Owners of lowered cars, and small tyre and repair shops, need to raise one end or corner of a car from hard, level ground. Ordinary jacks don't fit under these cars. We need a hand-operated floor jack that rolls under the car, lifts, holds and lowers under the user's control, and can be carried to the job by one person. It lives on oily, damp garage floors and is knocked about in car boots.

The jack meets the car at a jacking pad up to 40 mm across, which it must not scratch. Cars are often set down off centre on the jack, and it must bear that.

We make garage equipment. In house we have presses, welding, machining, heat treatment, coating and assembly. Regular suppliers provide castings, die castings, forgings, extrusions, laser-cut sheet, mouldings, springs, gears, bearings and standard hardware.

| Need | Target or limit |
|---|---|
| Rated load (trade class) | 2,500 kg, at any height |
| Lowest height at the contact face | 95 mm at most |
| Highest height at the contact face | 340 mm at least |
| Contact face | Within 3° of level throughout |
| Hand force at rated load | 400 N at most |
| Strokes for a full lift, empty or loaded | 80 at most |
| Overload | Refuses to lift more than 130% of rated load |
| Length and width | 620 x 240 mm at most; loose items also fit the 620 mm carton |
| Mass to carry, without loose items | 13 kg at most |
| Yearly volume | 20,000 |
| Factory cost | EUR 60 at most |

## Design

**Getting 245 mm of lift out of 95 mm of height**

The rated load is 24.5 kN. Lifting it from 95 to 340 mm takes 24.5 kN x 0.245 m = 6.0 kJ. A hand that moves about 0.35 m per stroke at 400 N gives 140 J, so eighty strokes give 11 kJ. More than half of the work must reach the car. A screw that holds its load by friction returns less than half, so oil has to do the holding too.

An upright ram is the simplest hydraulic jack, but with 95 mm of closed height one stage gains less than 95 mm and two stages less than 190 mm. I lay the ram flat and let it turn an arm as a bell crank.

The arm is 240 mm between pins and swings 72°, from 17° below level to 55° above. The saddle starts at 85 mm and reaches 348 mm, where a bypass in the cylinder ends the lift, 3 mm short of the ram's stop. The ram's eye sits 63.5 mm from the pivot and needs a stroke of 70 mm. More lift would be useful because the car's wheel hangs down as the body rises. With the eye 8° further to the rear, 385 mm would be in reach, but that lift would take about 85 strokes at rated load, and at its top the overload valve would pass about twice that load. Thrust peaks near 250 mm: 24.5 kN x 220.6 / 57.2 = 94.5 kN. A longer crank would ease this, but would need a longer cylinder.

The saddle also swings 89 mm to the rear, so the jack must roll under load. Two iron wheels stand at the nose and two swivel casters 450 mm behind them. The load always stays between them.

**Keeping the saddle level under a load on its edge**

A saddle hung freely on the arm's nose would tip as soon as the car sat off centre. Two links beside the arm, of the arm's own length, make a parallelogram with the frame. Its lever is only 17.1 mm when lowered, because everything must lie flat there.

The saddle's lugs stand 26 mm from its centre. All the load on the front lug pushes each link with 24.5 x 22 / 17.1 / 2 = 16 kN, and on the rear lug it pulls with 24.5 x 30 / 17.1 / 2 = 21.5 kN. A link 6 mm thick and 26 mm wide would buckle at 17 kN even by Euler's ideal formula. I make the links 8 mm thick, and estimate that they buckle at about 24 kN. They are necked to 17 mm near the eyes to pass their neighbours.

The arm is a welded box in S355: two 5 mm cheeks, a bent back 60 mm wide, and 4 mm plates that close the belly and the nose. At the bend in its back, the load on the front lug gives 5.4 kN·m and a pull of 31 kN. With a second moment of area of 0.62 x 10⁶ mm⁴ that makes 280 + 30 = 310 MPa. The pivot tube has thick ends for its welds and a thinner waist, which saves 54 g; the raised ram passes 9 mm below it.

**Ninety-five kilonewtons in a thin frame**

The ram pushes back on the rear shaft with the same 95 kN. On a 5 mm plate alone, each 19.7 mm seat would see 47,500 / (19.7 x 5) = 480 MPa. A 10 mm ring welded inside each plate brings that to about 165 MPa. The pivot gets 6 mm rings.

Aluminium plates would help the mass, but not at EUR 60. The plates are 5 mm S355, pressed with outward flanges and a shallow sunk panel. At 20,000 a year the dies pay, and one pressing replaces a welded-up channel. Holes are pierced after forming, except the small M3 ones, which are drilled and tapped. The rear shaft and the pivot shaft have shoulders that the plates are clamped against, so tightening never pinches the moving pieces.

**Pressure, hand force and strokes**

With a 36 mm bore the load takes 94,500 / 1,018 = 92.8 MPa. The cylinder's thinnest wall under pressure is its 42 mm nose, where the hoop stress is 92.8 x (21² + 18²) / (21² - 18²) = 610 MPa. The cylinder is therefore 42CrMo4 tube, quenched, tempered and honed.

The plunger is 8.5 mm and pushes with 92.8 x 56.7 = 5.3 kN, at most 31.5 mm from the socket's fulcrum. The 550 mm lever puts the middle of its grip about 510 mm out: 5,300 x 31.5 / 510 = 327 N, or some 370 N with friction. A 9 mm plunger would need about 415 N.

The price of the small plunger is strokes. Each moves 56.7 x 20.3 = 1,150 mm³, and the ram takes 70,600 mm³ until the bypass opens, so a lift needs 62. A second, larger plunger would speed up the empty lift, but it adds a bore, seals and a changeover valve, and the cost limit rules it out.

The base is ductile iron, sand cast, with straight oil ways that a long drill reaches from outside. Suction and delivery balls share one stepped bore under one plug. The overload ball sits on a 1.3 mm hole under a 143 N spring: 143 / 1.33 = 108 MPa. The lever's slotted end turns the release screw. Wound right out, that screw would drop the car, so a 3 mm spring pin across its boss sits in a groove of the screw and stops it after two turns. Two small holes in the cylinder let oil past just short of full stroke.

**Making and joining the rest**

Cover, saddle cup, reservoir, caster brackets and socket halves are drawn or pressed, with open shapes and easy radii. Cheeks, links and the thinner rings are blanked, and the 10 mm rings are parted off from tube; the links' eyes are drilled for a closer fit. Axle, shafts, pins and bolts are mostly cold formed with rolled threads and grooves, and those that carry the ram or linkage loads are hardened. The saddle's seat is forged with 5° of draft. Front wheels are sand cast and caster wheels sintered. The carry handle and the grip are injection moulded, the pad compression moulded. Balls, seals, circlips, washers, standard nuts and the casters' needle thrust bearings are bought.

Welding and coating come first; the arm's pivot tube and ram bushes are reamed after welding. The valves, pump, cylinder, ram and reservoir go onto the base, then the socket. The unit is filled, bled and set against a gauge while it is still open. Arm, saddle head and links are pinned to it. This goes into the far plate with the shafts and springs, and the near plate closes the frame. Clips, cross rods, cover, handle, wheels and casters follow.

**Check against the brief**

- Rated load: to be tested. The arm's box stays below yield, at 310 of 355 MPa; the plates and pins still have to be worked out. I expect slight local yielding at the link studs' holes and the arm's notches. At one and a half times the load I expect a lasting set of about a millimetre.
- Heights: met empty, 85 and 348 mm. That keeps 8 mm for rubber and steel to give under load. How far they do give has to be measured with the new pad.
- Contact face: met for a centred 40 mm pad, which fits into the 49 mm inside the lugs. The rubber stands 2.5 mm above them. Missed off centre, where the car sinks onto the steel: a few MPa squeeze the rubber that far, and the rated load makes 24,500 / 1,257 = 19 MPa even when the whole 40 mm bears. Lower lugs and a harder pad have to be tested.
- Level: met without load at nominal sizes. The play of the moving joints together gives 0.7 / 17.1, or 2.3° either way, at the bottom. That leaves little for tolerances and for flexing under load, which are to be tested.
- Hand force: about 370 N, to be tested.
- Strokes: met, with 70,600 / 1,150 = 61.4, or 62 strokes, empty. At rated load the oil compresses, which I expect to add about 12%: 61.4 x 1.12 = 69.
- Overload: met at the nominal setting. The valve's 108 x 1,018 = 109.9 kN lifts 109.9 x 61.9 / 229.5 = 29.6 kN, or 121%, at the bottom, 109.9 x 57.2 / 220.6 = 28.5 kN, or 116%, near 250 mm and 109.9 x 39.0 / 140.6 = 30.5 kN, or 124%, at the end. There the setting has only 4% to spare, so its scatter has to be measured. Whether friction leaves enough to lift the rated load is to be tested.
- Size: met, about 555 mm long, and 213 mm wide with both casters turned outward. The lever with its grip is 553 mm.
- Mass: missed. I aimed at 12 kg, but the 5 mm plates and 8 mm links bring it to about 14.4 kg. Thinner plates would need a dearer steel. Would the buyer accept 14.4 kg?
- Cost: not costed, so EUR 60 isn't shown; pieces, dies and assembly have to be priced before release. Pressed plates, the single plunger and the shared valve bore serve it.
- Volume: the dies, castings and cold-formed pieces suit 20,000 a year.
- Holding: not shown. Sinking through the delivery and release seats and the piston seal has to be tested.
- Damp and knocks: not shown. Most pieces are painted or zinc plated, but the plunger is bare and the pump barrel, top nut and caster wheels are only blackened. They need a better finish, then trials in damp and with drops.

Some weak spots remain. The lowered carrier clears the floor by only 3.5 mm. The thin tie rod that the links rest on is for the empty linkage, and I expect it to yield at about 2.6 kN on the fully lowered saddle. The rated load must be borne there too, so the rod has to be strengthened or the ram's foot made to land first. Springs and weight push the empty ram home with only about 80 N at the end, so stiff seals may call for a push by hand. The user's hand alone sets the lowering speed, and that can drop a car: the release screw's oil way needs a flow limiter, sized so that the empty arm still sinks. A plain orifice won't do, because oil at the load's 93 MPa runs through it some 34 times as fast as at the empty ram's 0.08 MPa. The limiter must close further as the pressure rises, and has to be worked out and tried.

The model that follows has neither the flow limiter nor the lower lugs and harder pad yet, nor a cure for the tie rod, nor the better finishes. These, the tests, the costing and the buyer's answer on the mass hold up its release.

design.py (build123d, millimetres) builds the pieces and their assembly, and ends with product, the parts list, where each made piece names the folder of its shop programs. Its other words: bodies: what moves as one, the first standing still; joins: how the copies of a body hold; joints: a tree, each at 0 in the pose drawn; flexible: thin and springy; stops: copies that meet at the end of a range; loops: pins that close a linkage; springs: their two ends; order: each copy with the way it comes from, and how far; show: about six seconds of the product at work; along: threaded on before the wire is fixed; beside: lies by the product; carries: the load of its use; yearly: how many are made in a year; spec: the ratings, loads, sizes and flows of such a product; unit: two parts of one bought reducer or screw. Part 1 of 3:

FILE: design.py
"""Low-profile hydraulic trolley jack, 2.5 t. The nose points to -x; the front axle stands at x = 0."""
from math import asin, atan2, cos, degrees, dist, radians, sin, tan

from build123d import *


CUT, KEEP, ASIDE = Mode.SUBTRACT, Mode.INTERSECT, Mode.PRIVATE
EDGE = 0.8  # chamfer of pins and shafts
PLAY, UNDER, FLOAT = 0.2, 0.1, 0.5  # a punched eye over its size, a pin under it, and end play at each side
# DIN 471 by shaft: groove diameter, groove width, thickness, back, lug, plier hole
CLIPS = {8: (7.6, 0.9, 0.8, 1.5, 3.2, 1.2), 12: (11.5, 1.1, 1, 1.8, 3.3, 1.7), 22: (21, 1.3, 1.2, 2.8, 4.2, 2), 26: (24.9, 1.3, 1.2, 3.1, 4.5, 2)}
E_CLIP = (12, 1.35, 1.3, 23, 10.2)  # DIN 6799 for pins of 13 to 18, pushed on from the side: groove diameter, groove width, thickness, outside, gap
CLIP_END = 2.6  # pin beyond a circlip's seat


def toward(centre, radius, angle):
    return centre[0] + radius * cos(radians(angle)), centre[1] + radius * sin(radians(angle))


def heading(a, b):
    return degrees(atan2(b[1] - a[1], b[0] - a[0]))


# Linkage, in side view (x, z)
WHEEL_D = 63
AXLE, PIVOT, REAR, STUD = (0, WHEEL_D / 2), (280.5, 108), (498, 49), (258.5, 83.5)
TIP = (51, 39)  # pin between arm and carrier
LINK_TIP = (TIP[0] + STUD[0] - PIVOT[0], TIP[1] + STUD[1] - PIVOT[1])  # closes the parallelogram
CRANK, CRANK_ANGLE, SWING = 63.5, -76.5, 72.2  # 266 of lift from 70 of stroke, of which the bypass leaves 263; 95 kN on the ram at most
RAM_EYE = toward(PIVOT, CRANK, CRANK_ANGLE)
RAM_LENGTH, TILT = dist(REAR, RAM_EYE), -heading(RAM_EYE, REAR)
STROKE = dist(REAR, toward(PIVOT, CRANK, CRANK_ANGLE - SWING)) - RAM_LENGTH

# Side plates; outlines are (x, z, corner radius)
PLATE_T, PLATE_IN, FLANGE_W, FLANGE_R = 5, 40, 22, 4
PLATE_OUT, NO_FLANGE = PLATE_IN + PLATE_T, PLATE_T + 0.5
ROOF = [(322, 124.5, 40), (388, 108.5, 40)]  # the top edge under the cover
PLATE_OUTLINE = [(-31, 10, 16), (33, 10, 4), (40, 0, 0), (415, 16, 0), (418, 22.5, 3), (525, 23, 24), (521, 97, 24), (460, 115.5, 150),
                 *ROOF[::-1], (300, 126.5, 40), (257, 126.5, 0), (190, 95, 0), (4, 75, 0), (-3, 66, 4), (-31, 64, 28)]
CHANNEL = [(-50, -8, 0), (22, -8, 0), (32, 8, 10), (420, 24, 10), (430, 5, 0), (540, 5, 0), (540, 150, 0), (280, 150, 0),
           (234.5, 79.5, 79), (-2, 65, 10), (-12, 82, 0), (-50, 82, 0)]  # runs along the inside of both flanges
# The flanges in plan, (x, distance from the inner face, corner radius)
TOP_FLANGE = [(-20, -9, 0), (-20, NO_FLANGE, 0), (-4, NO_FLANGE, 0), (8, FLANGE_W, 8), (280, FLANGE_W, 0), (280, -9, 0)]
LOW_FLANGE = [(20, -9, 0), (20, 10, 0), (39, 10, 0), (48, FLANGE_W, 6), (414, FLANGE_W, 8), (415, NO_FLANGE, 0), (435, NO_FLANGE, 0), (435, -9, 0)]
HUMP = [(0, -9, 0), (0, FLANGE_W, 0), (85, FLANGE_W, 10), (100, 12, 50), (126, NO_FLANGE, 0), (130, NO_FLANGE, 0), (130, -9, 0)]  # (z, distance, radius): the top flange runs out at the hump
PANEL = [(40, 19, 10), (404, 35, 22), (418, 82, 22), (302, 101, 8), (296, 71, 28), (40, 52, 10)]
PANEL_DEPTH, PANEL_SLOPE = 2, 30
HOOK, HOOK_L, HOOK_W, HOOK_ANGLE = (445, 100), 13, 5.5, 40  # lanced tab, 7.4 across its corners, for the spring's loop of 8.2
ROD_D, ROD_HALF = 5, PLATE_OUT + 6
TIE_ROD, CROSS_ROD = (76, 15), (393, 102)
COVER_SCREW = (316, 115)
AXLE_D, JOURNAL_D, JOURNAL_END, AXLE_END = 18, 16, 63, 81
SHAFT_D, SEAT_D, SHAFT_END, PIVOT_BORE, BOLT_END = 24, 20, 59, 13, 62
M12_RELIEF = (9.7, 2.6)  # diameter and width
RING_D, RING_T, REAR_RING_D, REAR_RING_T = 34, 6, 40, 10  # rings inside the plates; the rear ones keep the ram's thrust from tearing out the eyes
RING_IN, REAR_RING_IN = PLATE_IN - RING_T, PLATE_IN - REAR_RING_T
REAR_WELD = 4  # leg of the fillet all round each rear ring
STUD_D, STUD_DOME, STUD_COLLAR_D, STUD_PIN_D = 16, 1.5, 22, 15
WASHER_T, HARD_WASHER_T, NUT_H = 2.5, 3, 10.8  # ISO 7089, EN 14399-5 and ISO 4032, M12

# Wheels and casters
WHEEL_Y, WHEEL_W, HUB_L = PLATE_OUT + FLOAT, 33.5, 17
WHEEL_SECTION = [(0, 0, 0), (13, 0, 1), (14.5, 8, 3), (24.5, 8, 3), (26, 2.5, 1), (31.1, 2.5, 1.5), (WHEEL_D / 2, 14, 0), (31.1, WHEEL_W, 1.2),
                 (27.5, WHEEL_W, 1.2), (24, 15, 4), (18, 15, 1), (16.5, HUB_L, 0), (0, HUB_L, 0)]
CASTER_X, CASTER_Y, CASTER_TURN = 450, 76.5, 46
BRACKET_T, BRACKET_UNDER, BRACKET_R, BRACKET_BEND, BRACKET_FLARE = 4, 51, 20, 5, 9
BRACKET_SIDE = [(-30, 42, 0), (-2, 40, 20), (CASTER_Y - PLATE_OUT, 28, 0), (CASTER_Y - PLATE_OUT, 60, 0), (-30, 60, 0)]
ROLLER_D, ROLLER_W, ROLLER_HUB_D, ROLLER_BORE, TRAIL = 38, 16, 15, 9, 10
THRUST_BORE, THRUST_D, THRUST_T = 15, 28, 5.75  # needle thrust bearing AXK 1528; its thick lower washer bridges the fork's bends
FORK_T, FORK_IN, FORK_BEND, FORK_TOP = 2.5, 10.5, 4, BRACKET_UNDER - THRUST_T
FORK_KNEE = FORK_TOP - FORK_T - FORK_BEND
FORK_LEG = [(-14, FORK_KNEE, 0), (-14, 28, 7), (0, 23, 6), (0, 9, 9.5), (20, 9, 9.5), (20, 27, 10), (14, 35.5, 4), (14, FORK_KNEE, 0)]
STEM_D, STEM_TAIL_D, STEM_HEAD_D, STEM_HEAD_T, STEM_SQUARE, STEM_NECK, STEM_END = 10, 6.2, 8.5, 2, 8.2, 2, 66  # tail, riveted head and square neck
STEM_WASHER = (6.4, 12, 1.6)  # ISO 7089, M6, under the fork
RIVET_HEAD_D, RIVET_HEAD_T = 11, 2.2

# Lift arm, links, carrier and saddle
CHEEK_T, CHEEK_IN, TUBE_D = 5, 17, 30
TUBE_END_D = 34  # the pivot tube's thick ends take a fillet of 4 all round, outside the cheeks; the raised ram passes under its waist
EYE_TOP = 130.5
BACK_T, BACK_HALF, BACK_TAPER = 4, 30, 12
BACK = [(90, 60.5, 0), (225, 83, 89), (258, 117, 5), (268.5, 117, 0)]  # its underside
NOSE_R, CHIN, KEEL = 16.5, 20, [(70, 25.5), (321, 13.5)]  # the cheeks' eye, and their lower edge, which the link pin nears at full lift
NOSE_FRONT, NOSE_TOP = TIP[0] - NOSE_R, TIP[1] + NOSE_R
NOSE_RING_D, NOSE_RING_T = 24, 4  # rings inside the eyes, with a fillet of 3 all round; the rated load on a saddle lug gives each eye 26 kN at most
NOSE_RING_IN = CHEEK_IN - NOSE_RING_T
CHEEK = [(NOSE_FRONT, CHIN, NOSE_R), (59, CHIN, 10), (*KEEL[0], 8), (*KEEL[1], 28), (325, 70, 8), (338.5, 82, 7), (296, EYE_TOP, 21), (273, EYE_TOP, 21), (*toward(BACK[1], 35, heading(BACK[1], BACK[2])), 10), BACK[1],
         (*toward(BACK[0], 3, heading(BACK[0], BACK[1])), 3), (89, NOSE_TOP, 3), (NOSE_FRONT, NOSE_TOP, NOSE_R)]
WEB_T, WEB_FROM, BELLY_L, NOSE_PLATE_L = 4, 63, 226, 52  # two plates between the cheeks close the arm to a box
ARM_BOSS_D, ARM_BOSS_IN, ARM_BOSS_L = 30, 15, 12  # bushes through the cheeks, reamed in line for the ram pin
SPRING_EYE, SPRING_HOLE, SPRING_Y = (326, 83.5), 5, 32
SPRING_D, SPRING_WIRE, SPRING_COILS = 11, 1.4, 62  # one on each side; with the arm's weight they push the ram home with 80 N at the bottom and 230 at the top
SPRING_LOOP = SPRING_D - 2 * SPRING_WIRE
SPRING_END = (HOOK[0] + SPRING_LOOP, HOOK[1])  # on the tab
RAM_PIN_D, TIP_PIN_D, LINK_PIN_D = 22, 15, 12
LINK_T, LINK_W, LINK_NECK, LINK_IN = 8, 26, 17, 28  # buckles at 24 kN; the rated load pushes it with 16 from the saddle's front lug and pulls it with 22 from the rear one
FRONT_EYE, REAR_EYE = (14.2, 11), 14  # from the pin to the link's end, and to its sides
# The link's edge, from each pin inward: the front eye tapers to clear the floor; the necks clear tip pin, bearing ring and arm back.
# Lowered, the slope behind the front neck rests on the tie rod, so that the pivots' play can't let the nose sink to the floor
LINK_FRONT = [(-FRONT_EYE[0], 7, 9), (5, 13, 20), (24, LINK_NECK / 2, 15), (30, LINK_NECK / 2, 15), (64, LINK_W / 2, 15)]
LINK_REAR = [(-REAR_EYE, REAR_EYE, REAR_EYE - 0.1), (4, REAR_EYE, REAR_EYE), (17, LINK_NECK / 2, 15), (40, LINK_NECK / 2, 15), (90, LINK_W / 2, 15)]
CARRIER_T, CARRIER_IN, CARRIER_BEND, CARRIER_TOP = 5, 22.5, 5, 64.5
CARRIER_OUT, CARRIER_KNEE = CARRIER_IN + CARRIER_T, CARRIER_TOP - CARRIER_T - CARRIER_BEND
CARRIER_FOOT, CARRIER_TOE = TIE_ROD[1] + ROD_D, [v - reach for v, reach in zip(LINK_TIP, FRONT_EYE)]
CARRIER_LEG = [(23, CARRIER_KNEE, 0), (23, 42, 10), (CARRIER_TOE[0], 23, 12), (*CARRIER_TOE, FRONT_EYE[1]), (40, CARRIER_TOE[1], 12), (58, CARRIER_FOOT, 10),
               (86, CARRIER_FOOT, 7), (86, CARRIER_KNEE, 0)]
SADDLE_X, GUARD_D, GUARD_T, GUARD_H, GUARD_FLOOR, GUARD_DRAFT = 55, 64, 3, 13, 6, 5  # the saddle's seat
SADDLE_D, SADDLE_T, SADDLE_BEND, SADDLE_H, SADDLE_RIM, SADDLE_NOTCH = 55, 3, 4, 12, 8, 20
SADDLE_PIN_D, SADDLE_HEAD_D, SADDLE_HEAD_T = 12, 18, 3
PAD_H, PAD_RIB, PAD_RINGS, PAD_TIGHT = 10.5, 1, (8, 15, 21), 1.2

# Cover and carry handle
COVER_T, COVER_IN, COVER_BEND = 1, PLATE_OUT + 0.2, 1.5
COVER_ROOF = [(300, 127, 0), *[(x, z + 0.6, r) for x, z, r in ROOF], (430, 113.2, 0)]
COVER_SIDE = [(309.5, 135, 0), (308, 110.5, 3), (397, 94.5, 1), (397, 98, 1), (389.5, 99, 3), (389.5, 105.5, 3), (406, 105.5, 1), (406.5, 94.5, 1), (422.5, 95.5, 3), (421.5, 135, 0)]
BEAD_Y, BEAD_FROM, BEAD_TO, BEAD_R, BEAD_H = 28, 330, 404, 3, 1.2
HANDLE_IN, HANDLE_OUT, HANDLE_L, HANDLE_EYE, HANDLE_BORE, HANDLE_WALL, HANDLE_LEAN = 48.3, 56, 63.5, 27, 18, 2.8, 38
FINGER_PITCH, FINGER_R, FINGER_Y = 19, 11.5, 36.5
COLLAR_L, COLLAR_AF, COLLAR_HEX = 8.3, 19, 5.5
DRAFT, FILLET = 1.5, 2

# Hydraulic unit, about the rear shaft: x to the rear, z up
FLOOR, FLANGE_D, BOSS_D, BOSS_HALF = 49, 72, 36, REAR_RING_IN - 0.6
BORE, CYLINDER_D, CYLINDER_FROM, CYLINDER_TO, FINE = 36, 45, 51, 160, 1.5  # M45 x 1.5 at both ends
CYLINDER_NOSE, CYLINDER_THREADS, CYLINDER_WAIST = (42, 4), (17, 12), 43  # the nose follows the copper ring into its recess
CYLINDER_AF, CYLINDER_FLATS, VENT_D, VENT_AT = 41, 16, 2.5, 157  # along two spanner flats, the room ahead of the piston is open to the reservoir
TANK_D, TANK_NECK_D, TANK_T, TANK_FROM, TANK_KNEE, TANK_TO = 70, 53.7, 1.5, 75, 100, 152  # it tapers to pass between the springs
SUMP_D, SUMP_AT = 61, CYLINDER_FROM + CYLINDER_THREADS[0]  # sump, shell and the room ahead of the piston hold 154 ml: 125 of oil, of which the ram takes 72
SPIGOT_L, GASKET_T, GASKET_SET = 4, 1.7, 1.35
SPIGOT_D, NUT_SPIGOT_D = (d - 2 * TANK_T - PLAY for d in (TANK_D, TANK_NECK_D))
FILL_D, FILL_AT = 8, 88
NUT_FROM, NUT_COLLAR_D, NUT_COLLAR_TO, NUT_D, NUT_HEX_FROM, NUT_TO, NUT_AF = TANK_TO - SPIGOT_L, 54, 155, 51, 163, 172, 41
RAM_D, RAM_NOSE, RAM_NOSE_D, RAM_STOP_D = 28, 16, 27, 34  # the thinner nose passes the rod seal without touching it
CUP_BORE, CUP_H, CUP_CLIP, CUP_HEEL, BACKUP_T, PISTON_LAND = 26, 7, 2.8, 10.3, 2, 19.5  # from the ram's foot
PISTON_L, CUP_LIP = CYLINDER_TO - FLOOR - STROKE, CUP_HEEL - 0.8 * CUP_H
BYPASS_D, BYPASS_AT = 1.5, round(FLOOR + STROKE + CUP_LIP - 0.2, 1)  # the cup's lip uncovers it 1 before the ram meets the top nut
ROD_GROOVE = (31.4, 165, 2.65)  # O-ring 28 x 2, squeezed lightly so that the empty arm falls
BLOCK = [(-66, -37.5, 6), (-17, -37.5, 6), (-17, 38, 6), (-66, 38, 6)]
BLOCK_TOP, BLOCK_BOTTOM, PORT_FACE = 9.5, -33, 8
VALVE_X, CHECK_Y, RELEASE_Y, RELEASE_MOUTH, RELEASE_TOP, GALLERY_Z = -28, -21.5, 27.5, 24, 31, -16
DELIVERY_SEAT, SUCTION_SEAT, RELEASE_SEAT, RELIEF_SEAT, STOPPER_SEAT = -10, -18.5, -3, 4, -27
DELIVERY_BALL, SUCTION_BALL, RELEASE_BALL, RELIEF_BALL, STOPPER_BALL = 8, 5.5, 8, 3, 4.5
DELIVERY_HOLE, SUCTION_HOLE, RELEASE_HOLE, RELIEF_HOLE, GALLERY_D = 6.5, 3.5, 3, 1.3, 3.2
BASE_FACE, NEAR_FACE, PUMP_FLOOR = -TANK_FROM - SPIGOT_L, BLOCK[0][1], -8
# Drilled oil ways: diameter, from, to
OIL_WAYS = {"suction": (4.5, (-SUMP_AT, -10, -24.5), (VALVE_X, CHECK_Y, -25.5)),
            "delivery": (3, (-FLOOR, -15, -5.5), (VALVE_X - 1, -19.5, -5.5)),
            "to release": (3, (-FLOOR, 14, -7), (VALVE_X + 1, RELEASE_Y + 0.5, -7)),
            "from release": (4.5, (-SUMP_AT, 26.5, 0), (VALVE_X, 26.5, 0)),
            "from relief": (4.5, (-SUMP_AT, 18.5, -18.5), (VALVE_X - 1.5, 18.5, -18.5)),
            "gallery": (GALLERY_D, (VALVE_X, NEAR_FACE, GALLERY_Z), (VALVE_X, 0.5, GALLERY_Z))}
STOPPER_DRILLED, STOPPER_TAPPED, STOPPER_L = STOPPER_SEAT - 0.3 * (5 - GALLERY_D), STOPPER_SEAT - 2.3, 6  # a set screw M6 clamps a ball on the gallery's mouth
SCREW_D, SCREW_LAND, SCREW_THREAD, SCREW_GROOVE = 10, 11, 10, (8.6, 2)  # valve screws M10 x 1 with O-rings 8 x 1.5
LAND_MOUTH = 12.6  # a lead-in of 30 degrees for those O-rings
RELEASE_NOSE, RELEASE_DIMPLE, RELEASE_SEAL, RELEASE_L, TEE_D, TEE_L = 1, 1.5, 15, 40, 4, 20
RELEASE_TURNS, KEEPER_D, KEEPER_L, KEEPER_GROOVE = 2, 3, 14, (8.6, 19.5, 6)  # a spring pin across the boss keeps the release screw in; its groove leaves 1 for wear of the seat
RELIEF_SPRING = (8.5, 1.7, 12)  # outside, wire, fitted length: 143 N, which opens at 108 MPa
GUIDE_D, GUIDE_T, GUIDE_DIMPLE, RELIEF_SEAL, RELIEF_L = 7.5, 3, 1.2, 13.5, 17
PLUNGER_D, PLUNGER_HEAD_D, PLUNGER_HEAD_L, PLUNGER_EYE, PLUNGER_SLOT, PLUNGER_CHAMFER = 8.5, 17, 16, 9, 3.6, 3
PLUNGER_GROOVE = (5.7, 3, 3.4)  # O-ring 5.6 x 1.8 and back-up ring
PLUG_L, PLUG_COLLAR_D, PLUG_COLLAR_T, PLUG_AF, PLUG_HEX, PLUG_RING_T = 11, 15.5, 2, 13, 6, 1  # M10 x 1
COPPER_T, BARREL_M, BARREL_NOSE, BARREL_THREAD = 1.5, 18, (16, 4), 14.5  # M18 x 1.5; the barrel seats on a ring at the floor of its port
BARREL_AF, BARREL_HEX, BARREL_D, BARREL_L = 19, (17, 40), 17, 46
PLUNGER_L = BARREL_L - 0.5  # it sweeps the whole bore, and leaves no room for air
FULCRUM = (-58, 55)
PUMP_PIN = (VALVE_X + 0.8, PUMP_FLOOR + COPPER_T + BARREL_L + PLUNGER_EYE)
POST_FRONT, POST_REAR, POST_HALF, POST_TOP = -74.5, -48, 9.8, 65.3
HORN_TOP = 74.5

# Lever socket, about its fulcrum
SOCKET_T, SOCKET_R, SOCKET_AXIS, SOCKET_RAMP, SOCKET_RISE, SOCKET_SWING, SOCKET_FRONT = 2.5, 10.5, 10, 43, 7.2, 38, 5
SOCKET = [(SOCKET_FRONT, 26, 1.5), (SOCKET_FRONT, 13.5, 2), (-9.5, 13, 2), (-9, -9, 7), (28, -21, 8), (50, -18, 5), (57, -15, 4), (66, -14, 2),
          (66, -3.5, 1.2), (69, -2.5, 1.2), (69, 26, 1.5)]
SOCKET_NOTCH = (62, 27)
SOCKET_PIN_D, SOCKET_HEAD_D, SOCKET_HEAD_T = 8, 11, 2
SOCKET_HOLES = [(0, 0), toward((0, 0), dist(FULCRUM, PUMP_PIN), heading(FULCRUM, PUMP_PIN) - SOCKET_RISE)]
LEVER_D, LEVER_T, LEVER_L, LEVER_SLOT, GRIP_L, GRIP_T = 20, 3.5, 550, (4.5, 8), 100, 2.5  # the rated load takes 370 N at the middle of the grip


# ---- Shared features

def rounded(corners):
    """A polygon with a radius at each corner."""
    with BuildSketch(mode=ASIDE) as shape:
        Polygon(*[c[:2] for c in corners], align=None)
        for x, y, radius in corners:
            if radius:
                fillet(shape.vertices().sort_by_distance((x, y, 0))[0], radius)
    face = shape.face()
    return face if face.normal_at().Z > 0 else -face


def prism(outline, plane, start, end, taper=0):
    """An outline on a plane, extruded from one height to another."""
    with BuildPart(mode=ASIDE) as body:
        with BuildSketch(plane.offset(start)):
            add(outline)
        extrude(amount=end - start, taper=taper)
    return body.part


def rod(d, start, end, mode=Mode.ADD, at=(0, 0)):
    with Locations((*at, (start + end) / 2)):
        Cylinder(d / 2, abs(end - start), mode=mode)


def cross_hole(d, at):
    """Cuts right through along y, at (x, z)."""
    with Locations(Plane.XZ * Pos(*at)):
        Cylinder(d / 2, 200, mode=CUT)


def groove(d, start, width, outside):
    add(Pos(0, 0, min(start, start + width)) * ring(d, outside + 2, abs(width)), mode=CUT)


def cone(d_start, d_end, start, end, mode=Mode.ADD):
    with Locations((0, 0, (start + end) / 2)):
        Cone(d_start / 2, d_end / 2, end - start, mode=mode)


def drilled(d, start, end):
    """Cuts a hole with the point of a 118 degree drill."""
    way = Vector(end) - Vector(start)
    with BuildPart(mode=ASIDE) as drill:
        with BuildSketch(Plane.XZ):
            Polygon((0, -1.5), (d / 2, -1.5), (d / 2, way.length), (0, way.length + 0.3 * d), align=None)
        revolve(axis=Axis.Z)
    add(Plane(start, z_dir=way).location * drill.part, mode=CUT)


def ends(body):
    levels = body.edges().filter_by(GeomType.CIRCLE).group_by(Axis.Z)
    return [level.sort_by(SortBy.RADIUS)[-1] for level in (levels[0], levels[-1])]


def ring(inside, outside, height):
    with BuildPart() as body:
        rod(outside, 0, height)
        rod(inside, 0, height, CUT)
    return body.part

def hexagon(flats, height):
    """With its top corners taken off at 30 degrees."""
    with BuildPart() as body:
        with BuildSketch():
            RegularPolygon(flats / 2, 6, major_radius=False)
        extrude(amount=height)
        with Locations((0, 0, height / 2)):
            Cone(flats / 2 - 0.3 + height / tan(radians(30)), flats / 2 - 0.3, height, mode=KEEP)
    return body.part


def channel(leg, inside, thickness, bend):
    """A U of sheet: two legs of one outline (x, z) under a flat top."""
    (front, knee, _), (rear, _, _) = leg[0], leg[-1]
    with BuildPart(mode=ASIDE) as body:
        with BuildSketch(Plane.YZ.offset(front)):
            with Locations((0, knee - 1)):
                RectangleRounded(2 * (inside + thickness), 2 * (bend + thickness + 1), bend + thickness)
                RectangleRounded(2 * inside, 2 * (bend + 1), bend, mode=CUT)
            split(bisect_by=Plane.XZ.offset(-knee), keep=Keep.BOTTOM)
        extrude(amount=rear - front)
        add(prism(rounded(leg), Plane.XZ, inside, inside + thickness))
        add(prism(rounded(leg), Plane.XZ, -inside - thickness, -inside))
    return body.part


def clipped_pin(d, seat):
    """A pin with a circlip groove at each end; seat is half the width between the clips."""
    with BuildPart() as pin:
        rod(d - UNDER, -seat - CLIP_END, seat + CLIP_END)
        chamfer(ends(pin), EDGE / 2)
        for side in (1, -1):
            groove(CLIPS[d][0], side * seat, side * CLIPS[d][1], d)
    return pin.part

def headed_pin(d, grip, head_d, head_t):
    """The head lies under z = 0; a circlip groove follows the grip."""
    with BuildPart() as pin:
        rod(head_d, -head_t, 0)
        rod(d - UNDER, 0, grip + CLIP_END)
        chamfer(ends(pin), EDGE / 2)
        groove(CLIPS[d][0], grip, CLIPS[d][1], d)
    return pin.part


# ---- Frame. A pressed piece is the skin between its form and that form grown by the sheet's thickness

def plate_form(grow):
    face = PLATE_T - grow
    with BuildPart() as form:
        add(prism(offset(rounded(CHANNEL), grow, kind=Kind.INTERSECTION, mode=ASIDE) if grow else rounded(CHANNEL), Plane.XY, face, 40))
        fillet(form.edges().group_by(Axis.Z)[0], FLANGE_R + grow)
        spread = grow * tan(radians(PANEL_SLOPE / 2))
        panel = offset(rounded(PANEL), spread, mode=ASIDE) if grow else rounded(PANEL)
        add(prism(panel, Plane.XY, face, face - PANEL_DEPTH, 90 - PANEL_SLOPE))
        root = HOOK[0] - grow * tan(radians(HOOK_ANGLE / 2))
        ramp = [(root, face, 0), (HOOK[0] + HOOK_L, face, 0), (HOOK[0] + HOOK_L, face - (HOOK[0] + HOOK_L - root) * tan(radians(HOOK_ANGLE)), 0)]
        with BuildSketch(mode=ASIDE) as tab, Locations(HOOK):
            SlotOverall(2 * HOOK_L, HOOK_W)
        add(prism(rounded(ramp), Plane.XZ, -HOOK[1] - HOOK_W, -HOOK[1] + HOOK_W) & prism(tab.sketch, Plane.XY, -15, PLATE_T))
    return form.part


PLATE_HOLES = [(AXLE, JOURNAL_D), (PIVOT, SEAT_D), (REAR, SEAT_D), (STUD, STUD_D), (TIE_ROD, ROD_D + 0.1), (CROSS_ROD, ROD_D + 0.1)]


def make_near_plate():
    """Inner face on z = 0, flanges toward +z."""
    with BuildPart() as plate:
        add(plate_form(PLATE_T))
        add(plate_form(0), mode=CUT)
        add(prism(rounded(PLATE_OUTLINE), Plane.XY, -15, FLANGE_W + 1), mode=KEEP)
        add(prism(rounded(HUMP), Plane.YZ, -40, 530), mode=KEEP)
        with BuildPart(mode=KEEP):
            add(prism(rounded(PLATE_OUTLINE), Plane.XY, -15, NO_FLANGE))
            add(prism(rounded(TOP_FLANGE), Plane.XZ, -130, -45))
            add(prism(rounded(LOW_FLANGE), Plane.XZ, -45, 0))
        for at, d in PLATE_HOLES:
            rod(d, -1, PLATE_T + 1, CUT, at)
        rod(3, -1, PLATE_T + 1, CUT, COVER_SCREW)  # M3
    return plate.part


def make_far_plate():
    return mirror(make_near_plate(), Plane.XY)


def make_bearing_ring():
    return ring(SEAT_D, RING_D, RING_T)


def make_rear_ring():
    return ring(SEAT_D, REAR_RING_D, REAR_RING_T)


STUD_COLLAR, STUD_SEAT = PLATE_IN - LINK_IN - LINK_T - FLOAT, PLATE_IN - LINK_IN + FLOAT


def make_link_stud():
    """Its collar lies on the plate's inner face, at z = 0; the end that shows is welded over."""
    with BuildPart() as stud:
        rod(STUD_D - UNDER, -PLATE_T - STUD_DOME, 0)
        chamfer(ends(stud)[0], STUD_DOME, 3 * STUD_DOME, reference=stud.faces().filter_by(GeomType.CYLINDER)[0])
        rod(STUD_COLLAR_D, 0, STUD_COLLAR)
        rod(STUD_PIN_D - UNDER, STUD_COLLAR, STUD_SEAT + 3.5)
        chamfer(ends(stud)[1], EDGE / 2)
        groove(E_CLIP[0], STUD_SEAT, E_CLIP[1], STUD_PIN_D)
    return stud.part


def bracket_form(grow):
    radius, reach = BRACKET_R + grow, 45
    half = radius / cos(radians(BRACKET_FLARE))
    with BuildPart() as form:
        with BuildSketch(Plane.XY.offset(15)):
            with BuildLine():
                arc = CenterArc((0, 0), radius, 180 + BRACKET_FLARE, 180 - 2 * BRACKET_FLARE)
                wide = half + reach * tan(radians(BRACKET_FLARE))
                Polyline(arc @ 1, (wide, reach), (-wide, reach), arc @ 0)
            make_face()
        extrude(amount=BRACKET_UNDER + grow - 15)
        fillet(form.edges().group_by(Axis.Z)[-1].sort_by(Axis.Y)[:3], BRACKET_BEND + grow)
    return form.part


STEM_HOLE = [(x * (STEM_SQUARE + 0.4) / 2, y * (STEM_SQUARE + 0.4) / 2, 0.5) for x, y in ((1, 1), (-1, 1), (-1, -1), (1, -1))]


def make_caster_bracket():
    with BuildPart() as bracket:
        add(bracket_form(BRACKET_T))
        add(bracket_form(0), mode=CUT)
        add(prism(rounded(BRACKET_SIDE), Plane.YZ, -40, 40), mode=KEEP)
        add(prism(rounded(STEM_HOLE), Plane.XY, 40, 60), mode=CUT)
    return bracket.part


def threaded_shaft(steps, end):
    """Symmetric steps (diameter, half length), then M12 to each end."""
    with BuildPart() as shaft:
        rod(12, -end, end)
        chamfer(ends(shaft), 1.3)
        for d, half in steps:
            rod(d, -half, half)
    return shaft.part


AXLE_STEPS = [(AXLE_D, PLATE_IN), (JOURNAL_D - PLAY, JOURNAL_END)]
SHAFT_STEPS = [(SHAFT_D - PLAY, REAR_RING_IN), (SEAT_D - 0.3, PLATE_OUT - 0.4)]
PIVOT_STEPS = [(SHAFT_D - PLAY, RING_IN), SHAFT_STEPS[1]]


def make_front_axle():
    return threaded_shaft(AXLE_STEPS, AXLE_END)


def make_rear_shaft():
    with BuildPart() as shaft:
        add(threaded_shaft(SHAFT_STEPS, SHAFT_END))
        for side in (1, -1):
            groove(M12_RELIEF[0], side * SHAFT_STEPS[1][1], side * M12_RELIEF[1], 12)
    return shaft.part


def make_pivot_shaft():
    """The arm turns on its middle; the arm bolt draws both plates against its shoulders."""
    with BuildPart() as shaft:
        for d, half in PIVOT_STEPS:
            rod(d, -half, half)
        chamfer(ends(shaft), EDGE)
        rod(PIVOT_BORE, -PLATE_OUT, PLATE_OUT, CUT)
    return shaft.part


BOLT_SEAT, BOLT_THREAD = PLATE_OUT + HARD_WASHER_T, PLATE_IN


def collar_head():
    """Its collar clamps a washer and carries the handle."""
    with BuildPart(mode=ASIDE) as head:
        add(Pos(0, 0, COLLAR_L) * hexagon(COLLAR_AF, COLLAR_HEX))
        rod(HANDLE_BORE - 0.3, 0, COLLAR_L)
    return head.part


def make_arm_bolt():
    """M12."""
    with BuildPart() as bolt:
        rod(12, -BOLT_END, BOLT_SEAT)
        chamfer(ends(bolt)[0], 1.3)
        add(Pos(0, 0, BOLT_SEAT) * collar_head())
    return bolt.part


def make_cross_rod(staked=True):
    with BuildPart() as bar:
        rod(ROD_D, -ROD_HALF, ROD_HALF)
        chamfer(ends(bar), EDGE)
        if staked:  # lugs pinched up outside the plates
            with Locations(*[(x * ROD_D / 2, 0, z * (PLATE_OUT + 0.75)) for x in (1, -1) for z in (1, -1)]):
                Box(1.4, 1.6, 1.5)
            with Locations(*[(x * ROD_D / 2, 0, z * (PLATE_OUT + 2.4)) for x in (1, -1) for z in (1, -1)]):
                Box(1, 4, 1.8, mode=CUT)
    return bar.part


def make_front_wheel():
    with BuildPart() as wheel:
        with BuildSketch(Plane.XZ):
            add(rounded(WHEEL_SECTION))
        revolve(axis=Axis.Z)
        rod(JOURNAL_D, 0, HUB_L, CUT)
    return wheel.part


def make_caster_fork():
    with BuildPart() as fork:
        add(channel(FORK_LEG, FORK_IN, FORK_T, FORK_BEND))
        rod(STEM_D, FORK_KNEE, FORK_TOP, CUT)
        cross_hole(ROLLER_BORE, (TRAIL, ROLLER_D / 2))
    return fork.part


def make_caster_wheel():
    with BuildPart() as wheel:
        rod(ROLLER_D - 0.6, -ROLLER_W / 2, ROLLER_W / 2)
        chamfer(ends(wheel), 1)
        rod(ROLLER_D, 1 - ROLLER_W / 2, ROLLER_W / 2 - 1)
        rod(ROLLER_HUB_D, PLAY * 2 - FORK_IN, FORK_IN - PLAY * 2)
        rod(ROLLER_BORE, -FORK_IN, FORK_IN, CUT)
    return wheel.part


def make_caster_rivet():
    half = FORK_IN + FORK_T
    with BuildPart() as rivet:
        rod(RIVET_HEAD_D, -half - RIVET_HEAD_T, half + RIVET_HEAD_T)
        chamfer(ends(rivet), EDGE / 2)
        groove(ROLLER_BORE - PLAY, -half, 2 * half, RIVET_HEAD_D)
        with Locations((0, 0, half + RIVET_HEAD_T)):
            Cone(1.5, 3, 3, mode=CUT)  # left by the riveting punch
    return rivet.part


STEM_FROM, STEM_FLANGE = FORK_TOP - FORK_T - 0.3, FORK_TOP + 0.3  # the journal, between shoulder and flange
STEM_HEAD = STEM_FROM - STEM_WASHER[2]


def make_caster_stem(tail=0):
    """Its flange centres the bearing and takes the nut's pull; its square neck keeps it from turning.
    Its head clamps a washer on the shoulder and leaves the fork free. With a tail, as it is before riveting."""
    with BuildPart() as stem:
        if not tail:
            rod(STEM_HEAD_D, STEM_HEAD - STEM_HEAD_T, STEM_HEAD)
        rod(STEM_TAIL_D, STEM_HEAD - tail, STEM_FROM)
        rod(STEM_D - PLAY, STEM_FROM, STEM_FLANGE)
        rod(THRUST_BORE - PLAY, STEM_FLANGE, BRACKET_UNDER)
        with BuildSketch(Plane.XY.offset(BRACKET_UNDER)):
            RectangleRounded(STEM_SQUARE, STEM_SQUARE, 0.5)
        extrude(amount=STEM_NECK)
        rod(8, BRACKET_UNDER, STEM_END)  # M8
        chamfer(ends(stem)[1], EDGE)
    return stem.part


def cover_form(grow):
    (front, _, _), (rear, _, _) = COVER_ROOF[0], COVER_ROOF[-1]
    side = rounded([(front, 80, 0), *COVER_ROOF, (rear, 80, 0)])
    with BuildPart() as form:
        add(prism(offset(side, grow, kind=Kind.INTERSECTION, mode=ASIDE) if grow else side, Plane.XZ, -COVER_IN - grow, COVER_IN + grow))
        rims = [e for e in form.edges() if abs(e.center().Y) > COVER_IN - 1 and e.center().Z > 105 and front + 1 < e.center().X < rear - 1]
        fillet(rims, COVER_BEND + grow)
        roof = Wire([e for e in side.edges() if e.center().Y > 106])
        with BuildSketch(mode=ASIDE) as span:
            with Locations(((BEAD_FROM + BEAD_TO) / 2, 120)):
                Rectangle(BEAD_TO - BEAD_FROM, 60)
        line = Wire(Compound(roof.intersect(span.face())).edges())
        for y in (BEAD_Y, -BEAD_Y):
            path = Pos(0, y, BEAD_H - BEAD_R) * Plane.XZ.location * line
            with BuildSketch(Plane(path @ 0, x_dir=(0, 1, 0), z_dir=path % 0)):
                Circle(BEAD_R + grow)
            bead = sweep(path=path, mode=ASIDE)
            add(bead.fillet(BEAD_R + grow - 0.5, bead.faces().filter_by(GeomType.PLANE).edges()))
    return form.part


def make_cover():
    with BuildPart() as cover:
        add(cover_form(COVER_T))
        add(cover_form(0), mode=CUT)
        add(prism(rounded(COVER_SIDE), Plane.XZ, -50, 50), mode=KEEP)
        cross_hole(3.4, COVER_SCREW)
    return cover.part


HANDLE_EYES = [side * (HANDLE_IN + 5) for side in (1, -1)]


def make_carry_handle():
    """Eyes along x, grip toward +y, cored from -z."""
    eye = HANDLE_EYE / 2
    with BuildSketch() as front:
        add(rounded([(HANDLE_OUT, -eye - 5, 0), (HANDLE_OUT, 36, 40), (HANDLE_OUT - 3, HANDLE_L, 17), (3 - HANDLE_OUT, HANDLE_L, 17), (-HANDLE_OUT, 36, 40), (-HANDLE_OUT, -eye - 5, 0)]))
        add(rounded([(HANDLE_IN, -20, 0), (HANDLE_IN, 42, 12), (-HANDLE_IN, 42, 12), (-HANDLE_IN, -20, 0)]), mode=CUT)
        with Locations((0, FINGER_Y)), GridLocations(FINGER_PITCH, 0, 4, 1):
            Circle(FINGER_R, mode=CUT)
        fillet(front.vertices().filter_by_position(Axis.Y, 42, 45).filter_by_position(Axis.X, -25, 25), 1.5)
    with BuildSketch() as side:
        Circle(eye)
        upper = [(0, 7.8, 0), (28, 7.5, 0), (28.5, 6.2, 0), (HANDLE_L - 0.3, 4, 2.5)]
        add(rounded([*upper, (HANDLE_L - 0.1, 0, 0), *[(y, -z, r) for y, z, r in upper[::-1]]]))
    with BuildSketch() as pocket:
        add(offset(front.sketch, -HANDLE_WALL, mode=ASIDE))
        split(bisect_by=Plane.XZ.offset(-SEAT_D / 2 - 2), keep=Keep.BOTTOM)
    with BuildPart() as handle:
        add(prism(front.sketch, Plane.XY, 0, eye + 1, 1))
        mirror(about=Plane.XY)
        add(prism(side.sketch, Plane.YZ, -60, 60), mode=KEEP)
        with BuildPart(mode=CUT):
            add(prism(pocket.sketch, Plane.XY, -11, 6, 1))
            add(prism(rounded([(0, -12, 0), (0, 6, 0), (28, 4, 0), (HANDLE_L, 1.3, 0), (HANDLE_L, -12, 0)]), Plane.YZ, -60, 60), mode=KEEP)
        with Locations(*[(x, 0, 0) for x in HANDLE_EYES]):
            Cylinder(HANDLE_BORE / 2, 20, rotation=(0, 90, 0), mode=CUT)
    return handle.part


def make_collar_nut():
    """M12."""
    with BuildPart() as nut:
        add(collar_head())
        with Locations((0, 0, COLLAR_L + COLLAR_HEX)):
            CounterSinkHole(6, 7, counter_sink_angle=90)
    return nut.part


# ---- Linkage

CHEEK_HOLES = [(PIVOT, TUBE_END_D + PLAY), (RAM_EYE, ARM_BOSS_D + PLAY), (TIP, TIP_PIN_D + PLAY), (SPRING_EYE, SPRING_HOLE)]


def make_arm_cheek():
    with BuildPart() as cheek:
        add(prism(rounded(CHEEK), Plane.XY, 0, CHEEK_T))
        for at, d in CHEEK_HOLES:
            rod(d, 0, CHEEK_T, CUT, at)
    return cheek.part


BACK_SLOPES = [heading(a, b) for a, b in zip(BACK, BACK[1:])]
BACK_BENDS = [BACK_SLOPES[1] - BACK_SLOPES[0], BACK_SLOPES[2] - BACK_SLOPES[1]]
BACK_SETBACKS = [0, *[corner[2] * tan(radians(abs(angle) / 2)) for corner, angle in zip(BACK[1:], BACK_BENDS)], 0]
BACK_FLATS = [dist(BACK[i][:2], BACK[i + 1][:2]) - BACK_SETBACKS[i] - BACK_SETBACKS[i + 1] for i in range(3)]
BACK_NECK = CHEEK_IN - PLAY
BACK_EDGES = [[(0, BACK_HALF - 5), (BACK_TAPER, BACK_HALF), (BACK_FLATS[0], BACK_HALF)],
              [(0, BACK_HALF), (BACK_FLATS[1] - 6, BACK_NECK), (BACK_FLATS[1], BACK_NECK)],
              [(0, BACK_NECK), (BACK_FLATS[2], BACK_NECK)]]  # half widths along each flat


def make_arm_back():
    with BuildPart() as back:
        for i, edge in enumerate(BACK_EDGES):
            x, z = toward(BACK[i], BACK_SETBACKS[i], BACK_SLOPES[i])
            flat = Plane(Location((x, 0, z), (0, -BACK_SLOPES[i], 0)))
            add(prism(rounded([(u, -v, 0) for u, v in edge] + [(u, v, 0) for u, v in edge[::-1]]), flat, 0, BACK_T))
            if i < 2:
                (length, half), up = edge[-1], 1 if BACK_BENDS[i] > 0 else -1
                with BuildSketch(Plane(flat.from_local_coords((length, 0, BACK_T / 2)), x_dir=(0, 1, 0), z_dir=flat.x_dir)):
                    Rectangle(2 * half, BACK_T)
                revolve(axis=Axis(flat.from_local_coords((length, 0, up * BACK[i + 1][2])), (0, -up, 0)), revolution_arc=abs(BACK_BENDS[i]))
    return back.part


def web_outline(length):
    return [(0, -CHEEK_IN, 1), (length, -CHEEK_IN, 1), (length, CHEEK_IN, 1), (0, CHEEK_IN, 1)]


def make_belly_plate():
    return prism(rounded(web_outline(BELLY_L)), Plane.XY, 0, WEB_T)


def make_nose_plate():
    return prism(rounded(web_outline(NOSE_PLATE_L)), Plane.XY, 0, WEB_T)


def make_arm_boss():
    return ring(RAM_PIN_D, ARM_BOSS_D, ARM_BOSS_L)


def make_nose_ring():
    return ring(TIP_PIN_D + PLAY, NOSE_RING_D, NOSE_RING_T)


TUBE_HALF = RING_IN - 0.6


def make_pivot_tube():
    with BuildPart() as tube:
        add(ring(SHAFT_D, TUBE_END_D, 2 * TUBE_HALF))
        groove(TUBE_D, TUBE_HALF - CHEEK_IN, 2 * CHEEK_IN, TUBE_END_D)
    return tube.part


RAM_PIN_SEAT, TIP_PIN_SEAT, LINK_PIN_SEAT = ARM_BOSS_IN + ARM_BOSS_L + FLOAT, NOSE_RING_IN - 0.3, LINK_IN + LINK_T + FLOAT
LINK_L = dist(STUD, LINK_TIP)


def make_ram_pin():
    return clipped_pin(RAM_PIN_D, RAM_PIN_SEAT)


def make_tip_pin():
    """Its E-clips sit between the nose rings, so that the links can pass its ends."""
    with BuildPart() as pin:
        rod(TIP_PIN_D - UNDER, PLAY - CARRIER_OUT, CARRIER_OUT - PLAY)
        chamfer(ends(pin), EDGE / 2)
        for side in (1, -1):
            groove(E_CLIP[0], side * TIP_PIN_SEAT, -side * E_CLIP[1], TIP_PIN_D)
    return pin.part


def make_link_pin():
    return clipped_pin(LINK_PIN_D, LINK_PIN_SEAT)


LINK_EDGE = [(x - LINK_L / 2, y, r) for x, y, r in LINK_FRONT] + [(LINK_L / 2 - x, y, r) for x, y, r in LINK_REAR[::-1]]

LINK = LINK_EDGE + [(x, -y, r) for x, y, r in LINK_EDGE[::-1]]
LINK_HOLES = [((-LINK_L / 2, 0), LINK_PIN_D + UNDER), ((LINK_L / 2, 0), STUD_PIN_D)]


def make_link():
    with BuildPart() as link:
        add(prism(rounded(LINK), Plane.XY, 0, LINK_T))
        for at, d in LINK_HOLES:
            rod(d, 0, LINK_T, CUT, at)
    return link.part


CARRIER_HOLES = [(TIP, TIP_PIN_D + PLAY), (LINK_TIP, LINK_PIN_D + PLAY)]
SADDLE_HOLE = SADDLE_PIN_D + PLAY

def make_carrier():
    with BuildPart() as carrier:
        add(channel(CARRIER_LEG, CARRIER_IN, CARRIER_T, CARRIER_BEND))
        rod(SADDLE_HOLE, CARRIER_KNEE, CARRIER_TOP, CUT, (SADDLE_X, 0))
        for at, d in CARRIER_HOLES:
            cross_hole(d, at)
    return carrier.part


def seat_forging():
    rim, lean = GUARD_D / 2, tan(radians(GUARD_DRAFT))
    with BuildPart() as seat:
        with BuildSketch(Plane.XZ):
            add(rounded([(0, 0, 0), (rim - GUARD_H * lean, 0, 2), (rim, GUARD_H, 0), (rim - GUARD_T, GUARD_H, 1.5),
                         (rim - GUARD_T - (GUARD_H - GUARD_FLOOR) * lean, GUARD_FLOOR, 3), (0, GUARD_FLOOR, 0)]))
        revolve(axis=Axis.Z)
    return seat.part


def make_saddle_seat():
    with BuildPart() as seat:
        add(seat_forging())
        rod(SADDLE_HOLE, 0, GUARD_FLOOR, CUT)
    return seat.part


def saddle_form(grow):
    with BuildPart() as form:
        rod(SADDLE_D - 2 * (SADDLE_T - grow), SADDLE_T - grow, 25)
        fillet(ends(form)[0], SADDLE_BEND + grow)
    return form.part


def make_saddle():
    with BuildPart() as saddle:
        add(saddle_form(SADDLE_T))
        add(saddle_form(0), mode=CUT)
        rod(SADDLE_D + 1, SADDLE_H, 30, CUT)
        half = SADDLE_NOTCH / 2
        notch = rounded([(-half, SADDLE_RIM, 2), (half, SADDLE_RIM, 2), (half + 3, SADDLE_H + 1, 0), (-half - 3, SADDLE_H + 1, 0)])
        for plane in (Plane.XZ, Plane.YZ):
            add(prism(notch, plane, -SADDLE_D, SADDLE_D), mode=CUT)
        rod(SADDLE_HOLE, 0, SADDLE_T, CUT)
    return saddle.part


SADDLE_GRIP = SADDLE_T + GUARD_FLOOR + CARRIER_T + FLOAT + PLAY


def make_saddle_pin():
    return headed_pin(SADDLE_PIN_D, SADDLE_GRIP, SADDLE_HEAD_D, SADDLE_HEAD_T)


def make_pad():
    with BuildPart() as pad:
        rod(SADDLE_D - 2 * SADDLE_T + PAD_TIGHT, 0, PAD_H)
        fillet(ends(pad)[0], SADDLE_BEND + 1)
        fillet(ends(pad)[1], 1.5)
        with BuildSketch(Plane.XY.offset(PAD_H)):
            for radius in PAD_RINGS[::-1]:
                Circle(radius + 0.6)
                Circle(radius - 0.6, mode=CUT)
            for turn in (0, 90):
                Rectangle(2 * PAD_RINGS[-1], 1.2, rotation=turn)
        extrude(amount=PAD_RIB)
        rod(SADDLE_HEAD_D + 4, 0, SADDLE_HEAD_T + 2.5, CUT)  # room for the pin's head
    return pad.part


SPRING_L = dist(SPRING_EYE, HOOK) - SPRING_HOLE / 2


def make_return_spring():
    return ring(SPRING_LOOP, SPRING_D, SPRING_L)


# ---- Hydraulic unit

FORWARD = Rot(0, -90, 0)


def horn_face(z):
    """The x at which the raised socket's front edge passes a height."""
    angle = radians(SOCKET_RISE + SOCKET_SWING)
    return FULCRUM[0] + (SOCKET_FRONT - 0.1) / cos(angle) - (z - FULCRUM[1]) * tan(angle)


def base_casting(stock):
    """Parted on z = 0, with stock on the faces that are machined."""
    with BuildPart() as body:
        for height in (BLOCK_TOP, BLOCK_BOTTOM):
            add(prism(rounded(BLOCK), Plane.XY, 0, height, DRAFT))
        for height in (BLOCK_TOP, -14):
            add(prism(rounded([(-25, -24, 0), (0, -24, 0), (0, 24, 0), (-25, 24, 0)]), Plane.XY, 0, height, DRAFT))
        half = BOSS_HALF + 3
        with BuildSketch():  # the boss of the rear shaft
            add(rounded([(0, -half, 0), (BOSS_D / 2, 0.8 - half, 2), (BOSS_D / 2, half - 0.8, 2), (0, half, 0)]))
        revolve(axis=Axis.Y)
        fillet([e for e in body.edges().filter_by(Axis.Y) if 40 < e.length < 50 and e.center().Z > -20], FILLET)
        front, radius = BASE_FACE - 1.5 * stock, FLANGE_D / 2
        with BuildSketch():  # the flange of cylinder and reservoir
            add(rounded([(front, 0, 0), (front, radius, 0), (-FLOOR, radius, 4), (-42.3, 24, 3), (-41.4, 0, 0)]))
        revolve(axis=Axis.X)
        post = [(POST_FRONT, -POST_HALF, 1.5), (POST_REAR, -POST_HALF, 3), (POST_REAR, POST_HALF, 3), (POST_FRONT, POST_HALF, 1.5)]
        with BuildPart():  # the socket's post, with the horn that stops it
            add(prism(rounded(post), Plane.XY, 0, HORN_TOP, 1))
            step = [(horn_face(HORN_TOP), HORN_TOP, 0), (horn_face(POST_TOP), POST_TOP, 2), (-54, POST_TOP, 4), (-42, 52, 0), (-42, HORN_TOP, 0)]
            add(prism(rounded(step), Plane.XZ, -15, 15), mode=CUT)
        fillet(body.edges(Select.NEW).filter_by_position(Axis.Z, BLOCK_TOP + 1, radius + 1), FILLET)
        with BuildSketch():
            with Locations((VALVE_X, RELEASE_Y)):
                Circle(10.5)
        extrude(amount=RELEASE_TOP + stock, taper=DRAFT)
    return body.part


RECESS_D, RECESS_TO, SPOT_FACE_D = CYLINDER_NOSE[0] + PLAY, FLOOR + 4, REAR_RING_D + 2
WELD_ROOM_D, WELD_ROOM_HALF = SPOT_FACE_D + 2 * REAR_WELD, PLATE_IN - REAR_WELD - 1


def make_base():
    with BuildPart() as base:
        add(base_casting(0))
        with BuildPart(mode=ASIDE) as turned:
            rod(RECESS_D, FLOOR, RECESS_TO)  # centres and confines the copper ring
            rod(CYLINDER_D + 0.6, RECESS_TO, RECESS_TO + 3)
            rod(CYLINDER_D, RECESS_TO, SUMP_AT)  # M45 x 1.5
            rod(SUMP_D, SUMP_AT, -BASE_FACE)
            add(Pos(0, 0, TANK_FROM) * ring(SPIGOT_D, FLANGE_D + 1, SPIGOT_L))
        add(FORWARD * turned.part, mode=CUT)
        cross_hole(SHAFT_D, (0, 0))
        for d, half in ((SPOT_FACE_D, BOSS_HALF), (WELD_ROOM_D, WELD_ROOM_HALF)):  # clear of the rear rings and their welds
            with Locations(*[(0, y * (half + 10), 0) for y in (1, -1)]):
                Cylinder(d / 2, 20, rotation=(90, 0, 0), mode=CUT)
        cross_hole(SOCKET_PIN_D + PLAY, FULCRUM)
        cross_hole(KEEPER_D, KEEPER_AT)
        for y, bores in TOP_BORES.items():
            for d, floor in bores:
                rod(d, floor, RELEASE_TOP, CUT, (VALVE_X, y))
        for y, d, floor in TOP_DRILLS:
            drilled(d, (VALVE_X, y, 0), (VALVE_X, y, floor))
        for d, floor in RELIEF_BORES:
            with Locations((VALVE_X, floor + 20, GALLERY_Z)):
                Cylinder(d / 2, 40, rotation=(90, 0, 0), mode=CUT)
        with Locations(Pos(VALVE_X, RELEASE_Y, RELEASE_MOUTH), Pos(VALVE_X, BLOCK[2][1], GALLERY_Z) * Rot(-90, 0, 0)):
            CounterSinkHole(SCREW_LAND / 2, LAND_MOUTH / 2, 2, 60)
        for d, start, end in OIL_WAYS.values():
            drilled(d, start, end)
        drilled(5, (VALVE_X, NEAR_FACE, GALLERY_Z), (VALVE_X, STOPPER_DRILLED, GALLERY_Z))
        with Locations((VALVE_X, STOPPER_TAPPED - 5, GALLERY_Z)):
            Cylinder(3, 10, rotation=(90, 0, 0), mode=CUT)  # M6
    return base.part


# Flat-bottomed steps (diameter, floor) of the pump (M18 x 1.5) and the check, release and relief valves (M10 x 1)
TOP_BORES = {0: [(26, PORT_FACE), (BARREL_M, -5), (BARREL_M - FINE, PUMP_FLOOR)],
             CHECK_Y: [(16, PORT_FACE), (SCREW_D, -3.5), (9, DELIVERY_SEAT), (DELIVERY_HOLE, SUCTION_SEAT)],
             RELEASE_Y: [(LAND_MOUTH, RELEASE_MOUTH), (SCREW_LAND, 16), (SCREW_D, 3), (9, RELEASE_SEAT)]}
TOP_DRILLS = [(-3, 4, GALLERY_Z - 2), (CHECK_Y, SUCTION_HOLE, -26), (RELEASE_Y, RELEASE_HOLE, -7.5)]
RELIEF_BORES = [(SCREW_LAND, 32), (SCREW_D, 19.3), (9, RELIEF_SEAT), (RELIEF_HOLE, 0.5)]


def seated(ball, hole):
    """Height of a ball's centre over its seat."""
    return ball / 2 * cos(asin(hole / ball))


RELEASE_FOOT = RELEASE_SEAT + seated(RELEASE_BALL, RELEASE_HOLE) + RELEASE_BALL / 2 / sin(radians(59)) - RELEASE_DIMPLE  # the closed screw's end
KEEPER_AT = (VALVE_X + KEEPER_GROOVE[0] / 2 + PLAY + KEEPER_D / 2, RELEASE_FOOT + KEEPER_GROOVE[1] + RELEASE_TURNS + KEEPER_D / 2)


def make_cylinder():
    with BuildPart() as tube:
        rod(CYLINDER_D, CYLINDER_FROM + CYLINDER_NOSE[1], CYLINDER_TO)
        chamfer(ends(tube), 1)
        rod(CYLINDER_NOSE[0], CYLINDER_FROM, CYLINDER_TO)
        groove(CYLINDER_WAIST, SUMP_AT, CYLINDER_TO - CYLINDER_THREADS[1] - SUMP_AT, CYLINDER_D)
        rod(BORE, CYLINDER_FROM, CYLINDER_TO, CUT)
        cone(BORE, BORE + 2, CYLINDER_TO - 3, CYLINDER_TO, CUT)  # lead-in for the cup
        with Locations(*[(0, y * (CYLINDER_AF / 2 + 2), CYLINDER_TO) for y in (1, -1)]):
            Box(CYLINDER_D, 4, 2 * CYLINDER_FLATS, mode=CUT)
        cross_hole(VENT_D, (0, VENT_AT))
        with Locations((0, 0, BYPASS_AT)):
            Cylinder(BYPASS_D / 2, CYLINDER_D, rotation=(0, 90, 0), mode=CUT)  # honed smooth with the bore
    return tube.part


TANK_START, TANK_END = TANK_FROM + GASKET_SET, TANK_TO - GASKET_SET


def tank_form(grow):
    """A cup, whose bottom is cut off."""
    wide, neck, bottom = TANK_D / 2 - TANK_T, TANK_NECK_D / 2 - TANK_T, TANK_END + 7
    slope = atan2(wide - neck, TANK_END - TANK_KNEE)
    corners = [(0, TANK_FROM - 10, 0), (wide + grow, TANK_FROM - 10, 0), (wide + grow, TANK_KNEE + grow * tan(slope / 2), 30 + grow),
               (neck + grow / cos(slope) - (7 + grow) * tan(slope), bottom + grow, 5 + grow), (0, bottom + grow, 0)]
    with BuildPart() as form:
        with BuildSketch(Plane.XZ):
            add(rounded(corners))
        revolve(axis=Axis.Z)
    return form.part


def make_reservoir():
    with BuildPart() as shell:
        add(tank_form(TANK_T))
        add(tank_form(0), mode=CUT)
        rod(TANK_D + 1, TANK_START, TANK_END, KEEP)
        drilled(FILL_D, (TANK_D / 2, 0, FILL_AT), (TANK_D / 2 - 4, 0, FILL_AT))
    return shell.part


def make_fill_plug():
    """The skin over its hollow is pricked: it lets air in as the oil leaves, and shuts by itself."""
    with BuildPart() as plug:
        with BuildSketch(Plane.XZ):
            neck = FILL_D / 2 + 0.5
            Polygon((0, 1.5), (1.3, 1.5), (1.5, -5.5), (3.5, -5.5), (neck + 0.5, -2.6), (neck, -2), (neck, 0), (6.5, 0), (6, 2.5), (0, 2.5), align=None)
        revolve(axis=Axis.Z)
    return plug.part
